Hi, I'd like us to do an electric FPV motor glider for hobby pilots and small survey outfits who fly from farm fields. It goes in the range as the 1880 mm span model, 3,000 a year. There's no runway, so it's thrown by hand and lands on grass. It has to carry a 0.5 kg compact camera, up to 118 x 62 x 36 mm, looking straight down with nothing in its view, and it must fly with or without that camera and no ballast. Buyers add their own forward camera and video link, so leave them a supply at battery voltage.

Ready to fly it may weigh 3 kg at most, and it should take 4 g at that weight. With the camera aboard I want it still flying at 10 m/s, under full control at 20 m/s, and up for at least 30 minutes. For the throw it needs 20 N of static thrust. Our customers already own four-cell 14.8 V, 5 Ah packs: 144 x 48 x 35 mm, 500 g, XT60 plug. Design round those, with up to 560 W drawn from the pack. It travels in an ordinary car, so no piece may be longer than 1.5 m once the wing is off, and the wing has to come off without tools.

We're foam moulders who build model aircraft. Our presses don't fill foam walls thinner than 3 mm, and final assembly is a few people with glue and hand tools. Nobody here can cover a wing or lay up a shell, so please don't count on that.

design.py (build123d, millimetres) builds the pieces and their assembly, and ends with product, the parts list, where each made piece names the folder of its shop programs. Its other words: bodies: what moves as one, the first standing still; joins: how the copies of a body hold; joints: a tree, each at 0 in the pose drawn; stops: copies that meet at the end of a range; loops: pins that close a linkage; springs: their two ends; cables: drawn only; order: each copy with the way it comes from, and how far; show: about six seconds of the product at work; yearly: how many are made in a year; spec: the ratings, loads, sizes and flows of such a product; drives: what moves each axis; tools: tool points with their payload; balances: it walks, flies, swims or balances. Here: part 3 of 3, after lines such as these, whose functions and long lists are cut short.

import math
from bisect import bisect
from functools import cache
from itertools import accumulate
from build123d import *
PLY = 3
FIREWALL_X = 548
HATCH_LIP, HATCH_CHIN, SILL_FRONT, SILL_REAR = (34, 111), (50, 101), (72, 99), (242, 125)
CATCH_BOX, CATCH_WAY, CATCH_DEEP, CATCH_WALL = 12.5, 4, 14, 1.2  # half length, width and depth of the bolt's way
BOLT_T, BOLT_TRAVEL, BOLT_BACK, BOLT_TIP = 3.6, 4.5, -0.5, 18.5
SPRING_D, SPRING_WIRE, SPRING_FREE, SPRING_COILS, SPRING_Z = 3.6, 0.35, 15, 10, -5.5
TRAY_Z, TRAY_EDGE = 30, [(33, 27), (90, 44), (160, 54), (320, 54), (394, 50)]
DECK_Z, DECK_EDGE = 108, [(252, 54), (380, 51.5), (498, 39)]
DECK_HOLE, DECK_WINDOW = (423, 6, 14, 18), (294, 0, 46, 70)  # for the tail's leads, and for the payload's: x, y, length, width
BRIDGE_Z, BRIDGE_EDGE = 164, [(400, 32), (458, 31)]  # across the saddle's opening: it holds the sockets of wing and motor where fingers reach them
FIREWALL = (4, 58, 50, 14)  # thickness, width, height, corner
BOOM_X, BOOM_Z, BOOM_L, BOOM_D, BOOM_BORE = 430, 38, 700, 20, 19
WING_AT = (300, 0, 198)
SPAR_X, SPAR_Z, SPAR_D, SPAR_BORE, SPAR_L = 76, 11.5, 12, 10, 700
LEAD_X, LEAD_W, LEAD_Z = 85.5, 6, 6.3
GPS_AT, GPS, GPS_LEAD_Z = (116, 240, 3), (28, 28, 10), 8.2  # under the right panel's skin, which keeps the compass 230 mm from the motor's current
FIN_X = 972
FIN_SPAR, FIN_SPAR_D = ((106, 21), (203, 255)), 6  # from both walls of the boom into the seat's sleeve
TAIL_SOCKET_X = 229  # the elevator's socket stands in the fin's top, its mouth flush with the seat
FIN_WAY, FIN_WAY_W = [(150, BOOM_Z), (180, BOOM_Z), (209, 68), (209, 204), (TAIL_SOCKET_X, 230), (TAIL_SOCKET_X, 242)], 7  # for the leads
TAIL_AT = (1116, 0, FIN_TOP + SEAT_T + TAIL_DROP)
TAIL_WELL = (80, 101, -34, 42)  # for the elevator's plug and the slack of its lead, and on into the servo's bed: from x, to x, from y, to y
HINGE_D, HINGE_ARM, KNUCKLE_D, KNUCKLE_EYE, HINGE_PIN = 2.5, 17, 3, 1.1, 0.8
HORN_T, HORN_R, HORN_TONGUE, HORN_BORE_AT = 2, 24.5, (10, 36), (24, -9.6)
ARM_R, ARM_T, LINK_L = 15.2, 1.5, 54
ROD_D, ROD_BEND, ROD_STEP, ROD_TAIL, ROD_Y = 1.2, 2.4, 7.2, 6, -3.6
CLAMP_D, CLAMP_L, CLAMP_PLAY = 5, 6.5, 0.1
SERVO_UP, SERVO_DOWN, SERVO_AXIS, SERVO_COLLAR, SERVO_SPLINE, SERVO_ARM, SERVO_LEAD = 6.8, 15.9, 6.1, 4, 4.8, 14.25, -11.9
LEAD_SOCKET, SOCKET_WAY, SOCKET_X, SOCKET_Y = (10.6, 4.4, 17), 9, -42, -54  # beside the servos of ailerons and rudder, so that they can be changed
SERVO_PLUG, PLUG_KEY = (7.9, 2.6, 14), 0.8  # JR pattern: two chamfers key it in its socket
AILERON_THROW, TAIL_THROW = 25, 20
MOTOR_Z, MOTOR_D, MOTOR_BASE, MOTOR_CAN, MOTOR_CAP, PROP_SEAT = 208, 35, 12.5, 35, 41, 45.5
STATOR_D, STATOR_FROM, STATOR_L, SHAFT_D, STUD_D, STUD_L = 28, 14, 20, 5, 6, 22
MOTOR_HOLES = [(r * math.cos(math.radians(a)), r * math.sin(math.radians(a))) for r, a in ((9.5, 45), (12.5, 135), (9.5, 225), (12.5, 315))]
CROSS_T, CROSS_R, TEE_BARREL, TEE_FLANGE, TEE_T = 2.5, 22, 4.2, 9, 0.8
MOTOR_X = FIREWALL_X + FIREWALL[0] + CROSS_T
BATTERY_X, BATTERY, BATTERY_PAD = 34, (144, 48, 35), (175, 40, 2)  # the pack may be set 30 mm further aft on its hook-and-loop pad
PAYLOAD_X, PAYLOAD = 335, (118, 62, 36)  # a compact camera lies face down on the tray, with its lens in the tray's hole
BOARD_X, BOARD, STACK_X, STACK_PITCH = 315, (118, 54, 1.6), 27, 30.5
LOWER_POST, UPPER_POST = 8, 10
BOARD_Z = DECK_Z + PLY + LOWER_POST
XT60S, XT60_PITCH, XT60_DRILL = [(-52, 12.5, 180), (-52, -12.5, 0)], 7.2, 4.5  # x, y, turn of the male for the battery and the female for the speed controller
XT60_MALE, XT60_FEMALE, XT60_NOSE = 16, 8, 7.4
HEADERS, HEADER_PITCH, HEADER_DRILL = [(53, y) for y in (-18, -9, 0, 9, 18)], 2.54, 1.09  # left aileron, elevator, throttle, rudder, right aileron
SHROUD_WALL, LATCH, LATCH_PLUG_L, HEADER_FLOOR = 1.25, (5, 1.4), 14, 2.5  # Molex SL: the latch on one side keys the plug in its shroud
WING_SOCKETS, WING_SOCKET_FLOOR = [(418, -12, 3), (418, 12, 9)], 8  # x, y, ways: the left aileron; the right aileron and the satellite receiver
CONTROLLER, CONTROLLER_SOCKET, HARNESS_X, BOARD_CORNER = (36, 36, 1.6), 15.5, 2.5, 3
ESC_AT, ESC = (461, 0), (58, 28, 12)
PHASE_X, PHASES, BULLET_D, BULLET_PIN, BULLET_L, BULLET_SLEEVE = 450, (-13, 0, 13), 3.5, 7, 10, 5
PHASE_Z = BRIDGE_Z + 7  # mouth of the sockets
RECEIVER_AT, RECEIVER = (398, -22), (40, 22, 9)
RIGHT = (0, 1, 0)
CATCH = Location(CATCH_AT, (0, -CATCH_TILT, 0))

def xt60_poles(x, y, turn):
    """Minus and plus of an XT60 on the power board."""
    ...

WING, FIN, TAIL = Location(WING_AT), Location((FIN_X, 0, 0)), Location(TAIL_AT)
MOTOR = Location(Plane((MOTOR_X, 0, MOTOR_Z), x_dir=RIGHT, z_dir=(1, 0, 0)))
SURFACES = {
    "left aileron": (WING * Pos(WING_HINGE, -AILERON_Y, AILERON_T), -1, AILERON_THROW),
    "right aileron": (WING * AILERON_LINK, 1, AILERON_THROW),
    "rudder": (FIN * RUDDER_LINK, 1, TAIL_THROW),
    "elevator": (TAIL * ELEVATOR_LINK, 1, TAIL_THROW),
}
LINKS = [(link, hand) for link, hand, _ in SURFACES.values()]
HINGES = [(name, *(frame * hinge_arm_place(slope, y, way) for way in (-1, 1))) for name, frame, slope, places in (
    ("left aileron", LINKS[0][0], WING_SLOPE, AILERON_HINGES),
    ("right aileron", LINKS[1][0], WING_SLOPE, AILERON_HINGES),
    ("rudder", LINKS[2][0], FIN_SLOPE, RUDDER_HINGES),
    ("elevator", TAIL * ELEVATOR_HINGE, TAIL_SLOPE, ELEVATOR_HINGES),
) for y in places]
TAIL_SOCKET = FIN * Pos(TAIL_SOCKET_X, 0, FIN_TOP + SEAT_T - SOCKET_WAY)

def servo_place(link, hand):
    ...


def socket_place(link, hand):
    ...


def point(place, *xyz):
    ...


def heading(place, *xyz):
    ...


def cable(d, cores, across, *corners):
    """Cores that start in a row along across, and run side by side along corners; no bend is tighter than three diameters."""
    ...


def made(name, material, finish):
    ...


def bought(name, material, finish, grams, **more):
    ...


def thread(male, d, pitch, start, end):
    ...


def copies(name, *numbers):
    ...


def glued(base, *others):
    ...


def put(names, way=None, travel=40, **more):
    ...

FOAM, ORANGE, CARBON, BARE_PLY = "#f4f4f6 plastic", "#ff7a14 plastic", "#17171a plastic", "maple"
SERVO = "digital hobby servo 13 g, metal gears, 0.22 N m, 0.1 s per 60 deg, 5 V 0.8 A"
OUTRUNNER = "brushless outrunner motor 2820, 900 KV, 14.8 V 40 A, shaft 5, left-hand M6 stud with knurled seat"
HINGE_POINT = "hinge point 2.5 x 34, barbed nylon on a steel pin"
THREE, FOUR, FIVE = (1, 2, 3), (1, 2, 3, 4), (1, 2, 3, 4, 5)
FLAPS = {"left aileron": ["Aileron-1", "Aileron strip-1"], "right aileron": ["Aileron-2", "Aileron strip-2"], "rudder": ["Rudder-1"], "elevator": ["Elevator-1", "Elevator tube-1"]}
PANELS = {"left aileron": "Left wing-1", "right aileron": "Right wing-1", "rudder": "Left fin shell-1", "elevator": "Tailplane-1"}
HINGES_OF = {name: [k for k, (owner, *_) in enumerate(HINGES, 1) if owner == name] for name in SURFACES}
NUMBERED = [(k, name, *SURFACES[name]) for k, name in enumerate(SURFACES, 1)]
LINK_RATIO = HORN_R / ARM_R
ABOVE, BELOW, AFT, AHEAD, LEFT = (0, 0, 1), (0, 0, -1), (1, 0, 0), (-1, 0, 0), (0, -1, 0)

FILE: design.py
def surface_steps(k, name):
    """A surface gets its horn and hinges, and is then pushed into the holes of its panel."""
    link, _, _ = SURFACES[name]
    _, fork, eye = HINGES[HINGES_OF[name][0] - 1]
    if name == "elevator":
        fittings = [{"group": "elevator horn", "steps": [put("Elevator tube-1"), put(f"Horn-{k}", RIGHT, 180)]}, put("@elevator horn", BELOW, 30)]
    else:
        fittings = [put(f"Horn-{k}", heading(link, 0, 0, -1), 30), *[put(stiffener, ABOVE) for stiffener in FLAPS[name][1:]]]
    return [
        {"group": name, "steps": [put(FLAPS[name][0]), *fittings, *[put([f"Hinge fork-{n}", f"Hinge eye-{n}"], heading(eye, -1, 0, 0), HINGE_ARM + 5) for n in HINGES_OF[name]]]},
        put(f"@{name}", heading(fork, -1, 0, 0), HINGE_ARM + 5),
    ]


def linkage_steps(k, name):
    """Clamp, plug, servo and rod of one surface, from its open side. The elevator's plug goes into the fin later."""
    link, hand, _ = SURFACES[name]
    inside, outside = heading(link, 0, -hand, 0), heading(link, 0, hand, 0)
    return [
        put(f"Rod clamp-{k}", inside, 6),
        put(f"Clamp nut-{k}", outside, 6),
        *([put(f"Lead socket-{k}", heading(link, 0, 0, -1), 30), put(f"Lead plug-{k}", outside, SOCKET_WAY + 0.5)] if name != "elevator" else []),
        put([f"Servo-{k}", f"Servo arm-{k}"], heading(link, 0, 0, -1), 30),
        put(f"Pushrod-{k}", in_place="threaded"),
        put(f"Clamp screw-{k}", inside, 6),
    ]


def wing_steps(k, side):
    return {"group": f"{side} wing", "steps": [
        put(f"{side.title()} wing-1"),
        put([f"Wing spar-{k}", f"Rear sleeve-{k}"], BELOW),
        put(f"Joiner stop-{k}", RIGHT if side == "left" else LEFT, 400),
        *([put("Satellite receiver-1", BELOW)] if side == "right" else []),
        put(f"Spar cover-{k}", BELOW),
        put(f"Wing strip-{k}", ABOVE),
        *surface_steps(k, f"{side} aileron"),
        *linkage_steps(k, f"{side} aileron"),
    ]}


PLUG_Z = BOARD_Z + BOARD[2] + HEADER_FLOOR + LATCH_PLUG_L
POWER_Z = BOARD_Z + BOARD[2] + XT60_MALE + XT60_FEMALE
CONTROLLER_Z = BOARD_Z + 2 * BOARD[2] + UPPER_POST + 2
HEADER_X, ESC_Z = BOARD_X + HEADERS[0][0], DECK_Z + PLY + ESC[2] / 2
ESC_FRONT, CONTROLLER_X, SOCKET_MOUTH = ESC_AT[0] - ESC[0] / 2, BOARD_X + STACK_X, CONTROLLER_SOCKET + 2.25
RED, BLACK, WHITE = "red plastic", "black plastic", "white plastic"
SERVO_CORES = ["orange plastic", RED, "brown plastic"]  # signal, 5 V, ground
GPS_CORES = [RED, *[WHITE] * 4, BLACK]  # 5 V, the receiver's two lines, the compass's two, ground
POWER_CORES = ["black rubber", "red rubber"]  # minus, plus
XT60_X, POWER_LOOP_Z, PHASE_LOOP_Z = BOARD_X + XT60S[0][0], POWER_Z + 14, PHASE_Z + BULLET_L + 11
WING_PLUG_Z = BRIDGE_Z + WING_SOCKET_FLOOR + LATCH_PLUG_L
# Where each lead meets its wing connector; on the right the aileron has the first three ways.
LEFT_WAYS = WING_SOCKETS[0][:2]
RIGHT_WAYS, GPS_WAYS = ((WING_SOCKETS[1][0] + along * HEADER_PITCH, WING_SOCKETS[1][1] + across) for along, across in ((-3, 0.6), (1.5, -0.6)))


def servo_lead(y, *corners):
    """From the plug on the header at y."""
    return cable(1.1, SERVO_CORES, AFT, (HEADER_X, y, PLUG_Z), *corners)


def to_socket(place):
    """The last straight of an extension lead."""
    return [point(place, 0, 0, SOCKET_WAY - LEAD_SOCKET[2] - back) for back in (9, 0)]


def own_lead(link, hand):
    """A servo's own lead, with its signal on the keyed plug's front way, as in the socket. Drawn without its slack and twist"""
    start, end = point(servo_place(link, hand), SERVO_AXIS, 0, SERVO_LEAD), point(socket_place(link, hand), 0, 0, SERVO_PLUG[2])
    return cable(1.1, SERVO_CORES, heading(link, 0, hand, 0), start, (end[0], *start[1:]), end)


def elevator_lead():
    """The servo's own lead, with a loop in the tailplane's well: the unscrewed tailplane lifts 80 mm to reach the plug."""
    start, end = point(servo_place(*LINKS[3]), SERVO_AXIS, 0, SERVO_LEAD), point(TAIL_SOCKET, 0, 0, SERVO_PLUG[2])
    x, y, z = TAIL_AT[0] + TAIL_WELL[1] - 6, TAIL_WELL[2] + 4, end[2] + 4.2
    return cable(1.1, SERVO_CORES, LEFT, start, (x, *start[1:]), (x, y, z), (end[0], y, z), (*end[:2], z), end)


def to_bridge(y, ways):
    """From an aileron's header into the foot of its wing socket."""
    return servo_lead(y, (HEADER_X, y, 152), (*ways, 152), (*ways, BRIDGE_Z))


def wing_loop(ways, z):
    """From a wing plug into the spar's channel at height z. With these 200 mm the wing lies beside the saddle while it is plugged in."""
    x, y = ways
    return [(u, y, v) for u, v in ((x, WING_PLUG_Z), (x, WING_PLUG_Z + 6), (394, WING_PLUG_Z + 6), (394, 160), (330, 160), (330, 176), (WING_AT[0] + LEAD_X, 176), (WING_AT[0] + LEAD_X, z))]


def aileron_lead(link, side, ways):
    turn, end = to_socket(socket_place(link, side))
    return cable(1.1, SERVO_CORES, AFT, *wing_loop(ways, end[2]), (WING_AT[0] + LEAD_X, turn[1] - side * 17, end[2]), (turn[0], turn[1] - side * 3, end[2]), end)


def gps_leads():
    """From the flight controller to the right wing's socket, and from its plug along the spar."""
    out = SOCKET_MOUTH + 6
    turn, end = (point(WING, x, GPS_AT[1], GPS_LEAD_Z) for x in (LEAD_X, GPS_AT[0] - GPS[0] / 2))
    return [
        cable(0.8, GPS_CORES, AFT, *[(x, y, CONTROLLER_Z) for x, y in ((CONTROLLER_X, SOCKET_MOUTH), (CONTROLLER_X, out), (GPS_WAYS[0], out), GPS_WAYS)], (*GPS_WAYS, BRIDGE_Z)),
        cable(0.8, GPS_CORES, AHEAD, *wing_loop(GPS_WAYS, turn[2]), turn, end),
    ]


def tail_lead(y, side, *up_the_fin):
    """Down through the deck, along the boom over its pins, and past the fin's spar."""
    x, down, z = DECK_HOLE[0], DECK_HOLE[1] + 2.5 * side, BOOM_Z + 4.5
    return servo_lead(y, (HEADER_X, y, 146), (x, down, 142), (x, down, 96), (x, 5 * side, 60), (x, 5 * side, z), (FIN_X + 128, 5 * side, z), *[(FIN_X + u, 1.5 * side, v) for u, v in FIN_WAY[:2]], *up_the_fin)


def phase_leads(y):
    """One phase: from the speed controller up to its socket, and from the plug through the air outlet to the motor."""
    rear, close = ESC_FRONT + ESC[0], y / 4
    return [
        cable(3, ["black rubber"], RIGHT, (rear, close, ESC_Z), (rear + 11, close, ESC_Z), (rear + 11, close, 138), (PHASE_X, y, 138), (PHASE_X, y, PHASE_Z - BULLET_L - 2)),
        cable(3, ["black rubber"], RIGHT, (PHASE_X, y, PHASE_Z + BULLET_L), (PHASE_X, y, PHASE_LOOP_Z), (PHASE_X + 22, y, PHASE_LOOP_Z), (PHASE_X + 22, y, 148),
              *[(x, close, z) for x, z in ((502, 149), (FIREWALL_X, 172), (MOTOR_X + 8, 176), (MOTOR_X + 8, MOTOR_Z - MOTOR_D / 2 + 2))]),
    ]


def receiver_lead():
    """From a socket at the flight controller's side, down into the radio receiver."""
    front, y = RECEIVER_AT[0] - RECEIVER[0] / 2 + 1.2, -SOCKET_MOUTH - 6
    return cable(0.9, [RED, WHITE, BLACK], AFT, (CONTROLLER_X, -SOCKET_MOUTH, CONTROLLER_Z), (CONTROLLER_X, y, CONTROLLER_Z), (front, y, CONTROLLER_Z), (front, y, DECK_Z + PLY + RECEIVER[2]))


product = {
    "name": "FPV motor glider, 1880 mm span",
    "yearly": 3000,
    "pieces": {
        **{k: v for name in ("Left pod shell", "Right pod shell", "Hatch", "Left wing", "Right wing", "Spar cover", "Aileron", "Left fin shell", "Right fin shell", "Rudder", "Tailplane", "Elevator") for k, v in made(name, "foam", FOAM).items()},  # EPO, moulded to 35 kg/m3, for which the shop has no grade
        **{k: v for name in ("Hatch tongue", "Keeper", "Battery tray", "Equipment deck", "Socket bridge", "Front former", "Rear former", "Dowel plate", "Motor cheek", "Firewall") for k, v in made(name, "plywood", BARE_PLY).items()},
        **{k: v for name in ("Front guard", "Rear guard", "Band anchor", "Catch case", "Catch floor", "Tail skid") for k, v in made(name, "ABS", ORANGE).items()},
        **made("Catch bolt", "ABS", "black plastic"),
        **made("Lens window", "acrylic", "clear"),
        **made("Tailplane seat", "PA6-GF30", "black plastic"),
        **made("Tailplane bush", "ABS", FOAM),
        **made("Horn", "PA6", FOAM),
        **made("Pushrod", "stainless spring steel 301", "stainless steel"),
        **made("Catch spring", "stainless steel 304", "stainless steel"),
        **made("Power board", "FR4", "blue plastic"),
        "Boom": bought("roll-wrapped carbon tube 20 x 19 x 700, cross-drilled 6.2 and twice 3.05 in one jig", "carbon fibre", CARBON, 33),
        "Boom pin": bought("carbon rod 3 x 64", "carbon fibre", CARBON, 0.7),
        "Wing spar": bought("carbon tube 12 x 10 x 699", "carbon fibre", CARBON, 36),
        "Rear sleeve": bought("carbon tube 8 x 6 x 179", "carbon fibre", CARBON, 6),
        "Main joiner": bought("carbon tube 10 x 7 x 750, ground to 9.8", "carbon fibre", CARBON, 42),
        "Joiner stop": bought("carbon tube 10 x 7 x 10, ground to 9.8", "carbon fibre", CARBON, 0.6),
        "Rear joiner": bought("carbon tube 6 x 4 x 359.5, ground to 5.8", "carbon fibre", CARBON, 7.5),
        "Fin spar": bought("carbon tube 6 x 4 x 252", "carbon fibre", CARBON, 6),
        "Tailplane spar": bought("carbon tube 4 x 2 x 470", "carbon fibre", CARBON, 6.6),
        "Band dowel": bought("carbon rod 6 x 112", "carbon fibre", CARBON, 4.8),
        "Wing strip": bought("carbon bar 3 x 3 x 370", "carbon fibre", "#303034 plastic", 5),
        "Aileron strip": bought("carbon strip 29 x 0.5 x 358", "carbon fibre", CARBON, 7.8),
        "Elevator tube": bought("roll-wrapped carbon tube 4 x 3 x 470, plies at 45 degrees", "carbon fibre", CARBON, 3.9),
        "Hinge fork": bought(HINGE_POINT, "PA6", FOAM, 0.12),
        "Hinge eye": bought(HINGE_POINT, "PA6", FOAM, 0.1),
        "Straight band": bought("rubber wing band 125 x 6 x 1.6, laid straight", "rubber", "#c98d5e rubber", 2.3),
        "Lower cross band": bought("rubber wing band 125 x 6 x 1.6, laid across", "rubber", "#c98d5e rubber", 2.3),
        "Upper cross band": bought("rubber wing band 125 x 6 x 1.6, laid across on top", "rubber", "#c98d5e rubber", 2.3),
        "Servo": bought(SERVO, "PA6-GF30", "black plastic", 12.4),
        "Servo arm": bought(SERVO, "acetal (POM)", "white plastic", 1),
        "Rod clamp": bought("linkage stopper for 1.2 mm rod, M2 stud", "brass", "nickel", 0.9, threads=[thread(True, 2, 0.4, (0, 0, -HORN_T / 2 - CLAMP_PLAY), (0, 0, -3.5)), thread(False, 3, 0.5, (0, 0, -ROD_Y), (0, 0, HORN_T / 2 + CLAMP_PLAY + CLAMP_L))]),
        "Clamp screw": {"bought": "ISO4026 M3x3"},
        "Clamp nut": {"bought": "ISO4032 M2"},
        "Motor base": bought(OUTRUNNER, "aluminium", "aluminium", 20, threads=[thread(False, 3, 0.5, (x, y, 0), (x, y, 5.5)) for x, y in MOTOR_HOLES]),
        "Motor stator": bought(OUTRUNNER, "copper on silicon steel", "copper", 52),
        "Motor bearing": bought(OUTRUNNER, "steel", "steel", 1.8),
        "Motor bell": bought(OUTRUNNER, "steel and magnets", "black paint", 36),
        "Motor shaft": bought(OUTRUNNER, "aluminium and steel", "aluminium", 17, threads=[thread(True, STUD_D, 1, (0, 0, PROP_SEAT + 6), (0, 0, PROP_SEAT + STUD_L))]),
        "Cross mount": bought("cross mount for 35 mm motors, 19 and 25 mm pattern", "aluminium", "black anodised", 6.5),
        "Motor screw": {"bought": "ISO10642 M3x6"},
        "Mount screw": {"bought": "ISO7045 M3x8"},
        "Tee nut": bought("tee nut M3 x 4.4, four prongs", "mild steel", "zinc steel", 0.5, threads=[thread(False, 3, 0.5, (0, 0, -TEE_T), (0, 0, FIREWALL[0] - 0.4))]),
        "Propeller": bought("electric propeller 11 x 5.5 inch, bore 6", "PA6-GF30", "#8e9194 plastic", 14),
        "Propeller washer": {"bought": "ISO7089 M6"},
        "Spinner": bought("spinner nut M6, left-hand", "aluminium", "chrome", 5.3, threads=[thread(False, STUD_D, 1, (0, 0, 0), (0, 0, 14))]),
        "Seat insert": {"bought": "INSERT M3x4"},
        "Tailplane screw": {"bought": "ISO7045 M3x6"},
        "Battery": bought("lithium polymer battery pack 4S 14.8 V 5 Ah 25C, with balance lead", "lithium polymer in shrink sleeve", "#2a4f9c plastic", 500),
        "Battery strap": bought("hook-and-loop strap 20 x 250", "fabric", "black fabric", 4),
        "Battery pad": bought("self-adhesive hook-and-loop tape 40 x 175, both halves", "fabric", "black fabric", 5),
        "Camera strap": bought("hook-and-loop strap 20 x 250, closed flat while no camera is carried", "fabric", "black fabric", 4),
        "Speed controller": bought("brushless speed controller 14.8 V 50 A with brake, low-voltage cut-off and flying leads, without a 5 V regulator", "circuit board in shrink sleeve", "#b02020 plastic", 45),
        "Phase socket": bought("bullet connector 3.5 mm, female, 50 A, in shrink sleeve", "brass", "black rubber", 1),
        "Phase plug": bought("bullet connector 3.5 mm, 50 A, in shrink sleeve", "brass", "black rubber", 1),
        "Receiver": bought("radio receiver 2.4 GHz 5 V 0.5 W with failsafe", "circuit board in a case", "black plastic", 12),
        "Satellite receiver": bought("GNSS receiver with compass 5 V 0.3 W", "circuit board with ceramic aerial", "#c9b99a plastic", 14),
        "Board screw": {"bought": "ISO7045 M3x6"},
        "Flight controller": bought("flight controller module 30.5 mm, 5 V 1 W, with gyros, accelerometers and barometer", "FR4", "blue plastic", 8),
        "Power socket": bought("XT60 board connector, male, 60 A", "PA6 and brass", "yellow plastic", 3.5),
        "Power plug": bought("XT60 cable connector, female, 60 A", "PA6 and brass", "yellow plastic", 3.5),
        "Outlet socket": bought("XT60 board connector, female, 60 A", "PA6 and brass", "yellow plastic", 3.5),
        "Outlet plug": bought("XT60 cable connector, male, 60 A", "PA6 and brass", "yellow plastic", 3.5),
        "Servo header": bought("Molex SL shrouded board connector, 3 pin, 2.54 mm, 3 A", "brass in PBT", "black plastic", 0.6),
        "Video socket": bought("Molex SL shrouded board connector, 4 pin, 2.54 mm, 3 A", "brass in PBT", "black plastic", 0.8),
        **{name: bought("Molex SL latching cable connector, 3 pin, 2.54 mm, 3 A", "brass in PBT", "black plastic", 0.4) for name in ("Servo plug", "Left wing plug")},
        "Right wing plug": bought("Molex SL latching cable connector, 9 pin, 2.54 mm, 3 A", "brass in PBT", "black plastic", 1.2),
        "Left wing socket": bought("Molex SL shrouded cable connector, 3 pin, 2.54 mm, 3 A", "brass in PBT", "black plastic", 0.9),
        "Right wing socket": bought("Molex SL shrouded cable connector, 9 pin, 2.54 mm, 3 A", "brass in PBT", "black plastic", 2.2),
        "Lead plug": bought("servo connector 3 pin, 2.54 mm", "brass in PBT", "black plastic", 0.4),
        "Lead socket": bought("shrouded and keyed connector of an extension lead, 3 pin, 2.54 mm", "brass in PBT", "black plastic", 0.6),
        "Lower post": bought("hexagon standoff M3 x 8, female-female", "aluminium", "black anodised", 0.4, threads=[thread(False, 3, 0.5, (0, 0, 0), (0, 0, LOWER_POST))]),
        "Upper post": bought("hexagon standoff M3 x 10, male-female", "aluminium", "black anodised", 0.7, threads=[thread(True, 3, 0.5, (0, 0, 0), (0, 0, -6)), thread(False, 3, 0.5, (0, 0, UPPER_POST), (0, 0, UPPER_POST - 6))]),
        "Deck screw": {"bought": "ISO7045 M3x6"},
        "Controller screw": {"bought": "ISO7045 M3x6"},
    },
    "bodies": {
        "frame": ["Left pod shell-1"],
        "propeller": ["Motor bell-1", "Motor shaft-1", "Propeller-1", "Propeller washer-1", "Spinner-1"],
        "catch": ["Catch bolt-1"],
        **{name: [*FLAPS[name], f"Horn-{k}", *copies("Hinge eye", *HINGES_OF[name])] for k, name, *_ in NUMBERED},
        **{f"{name} arm": [f"Servo arm-{k}"] for k, name, *_ in NUMBERED},
        **{f"{name} rod": [f"Pushrod-{k}", f"Rod clamp-{k}", f"Clamp screw-{k}", f"Clamp nut-{k}"] for k, name, *_ in NUMBERED},
    },
    "joins": [
        *glued("Left pod shell-1", "Right pod shell-1", "Dowel plate-1", "Motor cheek-1"),
        *glued("Right pod shell-1", "Dowel plate-2", "Motor cheek-2"),
        *[join for shell in ("Left pod shell-1", "Right pod shell-1") for join in glued(shell, "Battery tray-1", "Lens window-1", "Equipment deck-1", "Socket bridge-1", "Front former-1", "Rear former-1", "Keeper-1", "Firewall-1", "Boom-1", "Boom pin-2")],
        *glued("Firewall-1", "Motor cheek-1", "Motor cheek-2"),
        *[["Firewall-1", tee, "press"] for tee in copies("Tee nut", *FOUR)],  # held by their prongs, which aren't drawn
        *glued("Band dowel-1", "Dowel plate-1", "Dowel plate-2", "Band anchor-1", "Band anchor-2"),
        *glued("Band dowel-2", "Motor cheek-1", "Motor cheek-2", "Band anchor-3", "Band anchor-4"),
        *glued("Boom-1", "Boom pin-1", "Boom pin-2", "Front former-1", "Rear former-1", "Left fin shell-1", "Right fin shell-1"),
        *glued("Hatch-1", "Hatch tongue-1", "Catch case-1"),
        *glued("Catch case-1", "Catch floor-1"),
        *[join for k, wing in ((1, "Left wing-1"), (2, "Right wing-1")) for join in (
            *glued(wing, f"Wing spar-{k}", f"Rear sleeve-{k}", f"Spar cover-{k}", f"Wing strip-{k}", f"Servo-{k}", f"Lead socket-{k}"),
            *glued(f"Wing spar-{k}", f"Joiner stop-{k}"),
            *glued(f"Aileron-{k}", f"Aileron strip-{k}", f"Horn-{k}"),
        )],
        *glued("Right wing-1", "Satellite receiver-1"),
        *[join for name, numbers in HINGES_OF.items() for join in (*glued(PANELS[name], *copies("Hinge fork", *numbers)), *glued(FLAPS[name][0], *copies("Hinge eye", *numbers)))],
        *[[band, f"Band anchor-{k}", "tie"] for band, ends in (("Straight band-1", (1, 3)), ("Straight band-2", (2, 4)), ("Lower cross band-1", (2, 3)), ("Upper cross band-1", (1, 4))) for k in ends],  # hooked on, at 2.5 times their length and 25 N an end
        *glued("Left fin shell-1", "Right fin shell-1"),
        *[join for shell in ("Left fin shell-1", "Right fin shell-1") for join in glued(shell, "Fin spar-1", "Tail skid-1", "Tailplane seat-1", "Servo-3", "Lead socket-4")],
        *glued("Right fin shell-1", "Lead socket-3"),  # servos and the sockets beside them sit in hot glue, which peels when a servo is changed
        *glued("Fin spar-1", "Boom-1", "Tailplane seat-1"),
        *glued("Rudder-1", "Horn-3"),
        *[["Tailplane seat-1", insert, "press"] for insert in copies("Seat insert", 1, 2)],  # knurled, and melted in hot

        *glued("Tailplane-1", "Tailplane spar-1", "Tailplane bush-1", "Tailplane bush-2", "Servo-4"),
        *glued("Elevator-1", "Horn-4", "Elevator tube-1"),
        *glued("Horn-4", "Elevator tube-1"),
        *glued("Socket bridge-1", "Left wing socket-1", "Right wing socket-1", *copies("Phase socket", *THREE)),
        *glued("Equipment deck-1", "Speed controller-1", "Receiver-1"),  # self-adhesive hook-and-loop tape, so that they come off
        *glued("Battery pad-1", "Battery tray-1", "Battery-1"),  # one half sticks to each; they peel apart, and hold 300 N in shear
        ["Battery strap-1", "Battery-1", "tie"],  # drawn tight and closed on its own hooks
        *[[loop, "Battery tray-1", "tie"] for loop in ("Battery strap-1", *copies("Camera strap", 1, 2))],
        *[["Power board-1", part, "solder"] for part in ("Power socket-1", "Outlet socket-1", "Video socket-1", *copies("Servo header", *FIVE))],
        # Thread lock that is safe on plastics and undoes with hand tools, since the motor shakes every screw.
        *glued("Motor base-1", *copies("Motor screw", *FOUR)),
        *[join for k in FOUR for join in (*glued(f"Tee nut-{k}", f"Mount screw-{k}"), *glued(f"Rod clamp-{k}", f"Clamp nut-{k}", f"Clamp screw-{k}"), *glued(f"Upper post-{k}", f"Lower post-{k}", f"Controller screw-{k}"))],
        *[[f"Lower post-{k}", f"Deck screw-{k}", "glue"] for k in FIVE],
        *glued("Lower post-5", "Board screw-1"),
        *[[f"Seat insert-{k}", f"Tailplane screw-{k}", "glue"] for k in (1, 2)],
        *[[f"Phase socket-{k}", f"Phase plug-{k}", "press"] for k in THREE],
        *[[f"Lead socket-{k}", f"Lead plug-{k}", "press"] for k in FOUR],
        *[[f"{name} socket-1", f"{name} plug-1", "press"] for name in ("Power", "Outlet", "Left wing", "Right wing")],
        *[[f"Servo header-{k}", f"Servo plug-{k}", "press"] for k in FIVE],
    ],
    "joints": [
        {"name": "propeller", "type": "hinge", "on": "frame", "moves": "propeller", "at": point(MOTOR, 0, 0, 20), "axis": list(AHEAD)},  # clockwise from behind, so that it blows aft
        *[joint for k, name, link, hand, throw in NUMBERED for joint in (
            {"name": name, "type": "hinge", "on": "frame", "moves": name, "at": point(link, 0, 0, 0), "axis": heading(link, 0, 1, 0), "range": [-throw, throw]},
            {"name": f"{name} servo", "type": "hinge", "on": "frame", "moves": f"{name} arm", "at": point(servo_place(link, hand), 0, 0, SERVO_UP), "axis": heading(link, 0, 1, 0)},
            {"name": f"{name} rod", "type": "hinge", "on": f"{name} arm", "moves": f"{name} rod", "at": point(link, -LINK_L, hand * (ROD_Y - ROD_STEP / 2), -HORN_R), "axis": heading(link, 0, 1, 0)},
        )],
        {"name": "catch", "type": "slide", "on": "frame", "moves": "catch", "at": point(CATCH, 6, 0, SPRING_Z), "axis": heading(CATCH, -1, 0, 0), "range": [0, BOLT_TRAVEL]},
    ],
    "stops": [{"joint": "catch", "at": at, "between": ["Catch bolt-1", "Catch case-1"]} for at in (0, BOLT_TRAVEL)],
    "loops": [{"between": [f"{name} rod", name], "at": point(link, 0, 0, -HORN_R), "axis": heading(link, 0, 1, 0)} for _, name, link, *_ in NUMBERED],
    "springs": [{"copy": "Catch spring-1", "from": ["frame", point(CATCH, CATCH_WALL - CATCH_BOX, 0, SPRING_Z)], "to": ["catch", point(CATCH, BOLT_BACK, 0, SPRING_Z)]}],
    # A servo turns 43 degrees of its 45 for full aileron; the air asks 0.11 N m of a surface at 20 m/s, and the pinned hinges next to nothing.
    "drives": [
        {"joint": "propeller", "by": ["Motor stator-1", "Motor bell-1"], "rated": 0.3, "peak": 0.42, "speed": 66000},  # 900 rpm/V: 28 A rated, 40 A peak. At full throttle 11,000 rpm, 0.36 N m, 36 A and 23 N
        *[{"joint": name, "by": [f"Servo-{k}", f"Servo arm-{k}"], "rated": round(0.22 / 3 * LINK_RATIO, 2), "peak": round(0.22 * LINK_RATIO, 2), "speed": round(600 / LINK_RATIO)} for k, name, *_ in NUMBERED],
    ],
    "tools": [{"on": "Battery tray-1", "at": [PAYLOAD_X, 0, TRAY_Z + PLY + PAYLOAD[2] / 2], "payload_kg": 0.5}],  # the buyer's mapping camera, over the belly's window; it brings the balance point to 30% with the battery left in place
    "balances": True,
    # Rail 14.8 V, 38 A: battery > male XT60 (J1) > 0.5 milliohm shunt > 60 A of fuses > female XT60 (J2) > 50 A speed controller > three bullet connectors on the bridge > motor.
    # Rail 14.8 V, 0.7 A: shunt > 1 A fuse > video socket (J9), which also has the shutter's signal and two grounds; for the buyer's camera or video link.
    # Rail 5 V, 5 A: shunt > 3 A fuse > step-down converter > headers J3 to J7 > wing connectors and extension leads > four servos, 0.8 A each at stall; and by the harness (J8) > flight controller > both receivers, 0.4 A.
    # A flight pack has no protection board. The fuses guard it against a short, and the speed controller's cut-off against deep discharge. If the motor's rail is lost, the servos still steer.
    # Signals: radio and satellite receivers > flight controller > harness > headers: left aileron, elevator, throttle, rudder, right aileron; and the shutter. Current and voltage go back by the harness.
    # Each servo's potentiometer and driver are inside it. The motor has no encoder and is braked by its controller. No stop button: throttle cut, lost-link failsafe, and the battery's plug.
    "cables": [core for lead in (
        *[cable(3.5, [colour], RIGHT, (BATTERY_X + BATTERY[0], y, 56), (222, y, 56), (222, y, POWER_LOOP_Z), (XT60_X, y, POWER_LOOP_Z), (XT60_X, y, POWER_Z))
          for colour, (_, y) in zip(POWER_CORES, xt60_poles(*XT60S[0]))],
        *[cable(3.5, [colour], RIGHT, (XT60_X, y, POWER_Z), (XT60_X, y, POWER_LOOP_Z), (288, y, POWER_LOOP_Z), (312, out, 148), (392, out, 142), (419, y + 4, ESC_Z + 7), (ESC_FRONT, y + 4, ESC_Z + 1))
          for colour, (_, y), out in zip(POWER_CORES, xt60_poles(*XT60S[1]), (-21, -25))],
        *[lead for y in PHASES for lead in phase_leads(y)],
        servo_lead(0, (HEADER_X, 0, 143), (392, 0, 134), (418, 0, ESC_Z + 3), (ESC_FRONT, 0, ESC_Z + 3)),
        to_bridge(HEADERS[0][1], LEFT_WAYS),
        to_bridge(HEADERS[4][1], RIGHT_WAYS),
        aileron_lead(*LINKS[0], LEFT_WAYS),
        aileron_lead(*LINKS[1], RIGHT_WAYS),
        tail_lead(HEADERS[3][1], 1, *to_socket(socket_place(*LINKS[2]))),
        tail_lead(HEADERS[1][1], -1, *[(FIN_X + x, -1.5, z) for x, z in FIN_WAY[2:4]], (FIN_X + TAIL_SOCKET_X, 0, FIN_WAY[4][1]), to_socket(TAIL_SOCKET)[1]),
        *[own_lead(link, hand) for link, hand in LINKS[:3]],
        elevator_lead(),
        cable(1.2, [BLACK, *[WHITE] * 8, RED, BLACK], RIGHT, (CONTROLLER_X - SOCKET_MOUTH, 0, CONTROLLER_Z), (BOARD_X + HARNESS_X, 0, CONTROLLER_Z), (BOARD_X + HARNESS_X, 0, BOARD_Z + BOARD[2])),
        receiver_lead(),
        *gps_leads(),
    ) for core in lead],
    "order": [
        {"group": "deck", "steps": [
            put("Equipment deck-1"),
            put(copies("Lower post", *FIVE), ABOVE),
            put(copies("Deck screw", *FIVE), BELOW),
            {"group": "board", "steps": [put("Power board-1"), put(["Power socket-1", "Outlet socket-1", "Video socket-1", *copies("Servo header", *FIVE)], ABOVE)]},
            put("@board", ABOVE),
            put(copies("Upper post", *FOUR), ABOVE),
            put("Flight controller-1", ABOVE),
            put(["Speed controller-1", "Receiver-1"], ABOVE),
            put("Outlet plug-1", ABOVE, 10),
        ]},
        {"group": "bridge", "steps": [put("Socket bridge-1"), put(["Left wing socket-1", "Right wing socket-1", *copies("Phase socket", *THREE)], BELOW)]},
        {"group": "tray", "steps": [
            put("Battery tray-1"),
            put("Battery pad-1", ABOVE),
            put(["Battery strap-1", *copies("Camera strap", 1, 2)], in_place="threaded"),
        ]},
        {"group": "boom", "steps": [  # both tail leads are drawn through the bare tube first; the formers turn on it until they are glued into the shell
            put("Boom-1"),
            put("Boom pin-2", RIGHT, 50),
            put("Rear former-1", AHEAD, 130),
            put("Boom pin-1", RIGHT, 50),
            put("Front former-1", AHEAD),
            put("Fin spar-1", (FIN_SPAR[1][0] - FIN_SPAR[0][0], 0, FIN_SPAR[1][1] - FIN_SPAR[0][1])),
        ]},
        {"group": "right shell", "steps": [put("Right pod shell-1"), put(["Dowel plate-2", "Motor cheek-2"], LEFT, 50)]},
        {"group": "firewall", "steps": [put("Firewall-1"), put(copies("Tee nut", *FOUR), AHEAD)]},
        {"group": "seat", "steps": [put("Tailplane seat-1"), put(copies("Seat insert", 1, 2), ABOVE)]},
        {"group": "tailplane", "steps": [
            put("Tailplane-1"),
            put("Tailplane spar-1", BELOW),
            put(copies("Tailplane bush", 1, 2), ABOVE),
            *surface_steps(4, "elevator"),
            *linkage_steps(4, "elevator"),
        ]},
        {"group": "motor", "steps": [
            put(["Motor base-1", "Motor stator-1", "Motor bearing-1", "Motor bearing-2", "Motor bell-1", "Motor shaft-1"]),
            put("Cross mount-1", AHEAD),
            put(copies("Motor screw", *FOUR), AHEAD),
        ]},
        wing_steps(1, "left"),
        wing_steps(2, "right"),
        {"group": "wing", "steps": [
            put("@left wing"),
            put(["Main joiner-1", "Rear joiner-1"], RIGHT, 400),
            put("@right wing", RIGHT, 400),
            put(["Front guard-1", "Rear guard-1"], ABOVE),
        ]},
        {"group": "hatch", "steps": [
            put("Hatch-1"),
            put("Hatch tongue-1", BELOW),
            {"group": "catch", "steps": [put("Catch case-1"), put("Catch spring-1", heading(CATCH, 0, 0, -1)), put("Catch bolt-1", heading(CATCH, 0, 0, -1)), put("Catch floor-1", heading(CATCH, 0, 0, -1))]},
            put("@catch", heading(CATCH, 0, 0, 1)),
        ]},
        put("Left pod shell-1"),
        put(["Dowel plate-1", "Motor cheek-1", "Keeper-1", "Lens window-1"], RIGHT, 130),
        put("@tray", RIGHT, 130),
        put("@deck", RIGHT, 130),
        put("@bridge", RIGHT, 130),
        put("@boom", RIGHT, 100),
        put(copies("Servo plug", *FIVE), ABOVE, 10),  # while the pod's side is open; they stay in
        put("@right shell", RIGHT, 100),
        put([*copies("Controller screw", *FOUR), "Board screw-1"], ABOVE, 100),
        put("@firewall", AFT),
        put(copies("Band dowel", 1, 2), RIGHT, 130),
        put(copies("Band anchor", 1, 3), LEFT),
        put(copies("Band anchor", 2, 4), RIGHT),
        put("Left fin shell-1", LEFT),
        put("Lead socket-4", RIGHT),  # with its lead, into the open channel
        put("@seat", ABOVE),
        put("Tail skid-1", RIGHT),
        put("Right fin shell-1", RIGHT),
        *surface_steps(3, "rudder"),
        *linkage_steps(3, "rudder"),
        put("Lead plug-4", ABOVE, SOCKET_WAY + 0.5),
        put("@tailplane", ABOVE),
        put(copies("Tailplane screw", 1, 2), ABOVE),
        put("@motor", AFT),
        put(copies("Mount screw", *FOUR), AFT),
        put(copies("Phase plug", *THREE), ABOVE, 40),  # fed in through the air outlet, and picked up in the saddle's opening
        put("Propeller-1", AFT),
        put("Propeller washer-1", AFT),
        put("Spinner-1", AFT),
        put(["Left wing plug-1", "Right wing plug-1"], ABOVE, 40),
        put("@wing", ABOVE, 60),
        put("Lower cross band-1", in_place="wound"),
        put("Upper cross band-1", in_place="wound"),
        put(copies("Straight band", 1, 2), in_place="wound"),
        put("Battery-1", path=[[0, 0, 3], [40, 0, 0], [0, 0, 160]]),  # into the nose, and down onto its pad; the strap lies open meanwhile
        put("Power plug-1", ABOVE, 10),
        put("@hatch", ABOVE, 60, turn={"at": [HATCH_LIP[0], 0, HATCH_LIP[1]], "axis": [0, -1, 0], "angle": 50}),
    ],
    "show": [
        {"move": {"propeller": 1080, "left aileron": AILERON_THROW, "right aileron": -AILERON_THROW}, "seconds": 1.2, "steady": True},
        {"move": {"propeller": 2160, "left aileron": -AILERON_THROW, "right aileron": AILERON_THROW, "rudder": TAIL_THROW}, "seconds": 1.2, "steady": True},
        {"move": {"propeller": 3240, "left aileron": 0, "right aileron": 0, "rudder": -TAIL_THROW, "elevator": -TAIL_THROW}, "seconds": 1.2, "steady": True},
        {"move": {"propeller": 4320, "rudder": TAIL_THROW, "elevator": TAIL_THROW}, "seconds": 1.2, "steady": True},
        {"move": {"propeller": 5400, "rudder": 0, "elevator": 0}, "seconds": 1.2, "steady": True},
    ],
    "spec": {"grams": 1750, "size": [1310, 1880, None], "volts": 14.8, "watts": 560, "loads": [
        *[{"on": f"Wing spar-{k}", "newtons": 49, "way": list(ABOVE), "at": point(WING, SPAR_X, side * 430, SPAR_Z)} for k, side in ((1, -1), (2, 1))],  # 4 g at 3 kg, less the wing's own share
        {"on": "Battery tray-1", "newtons": 40, "way": list(BELOW), "at": [BATTERY_X + BATTERY[0], 0, TRAY_Z + PLY]},  # battery and payload at 4 g
        {"on": "Cross mount-1", "newtons": 20, "way": list(AHEAD), "at": point(MOTOR, 0, 0, 0)},  # static thrust
    ]},
}
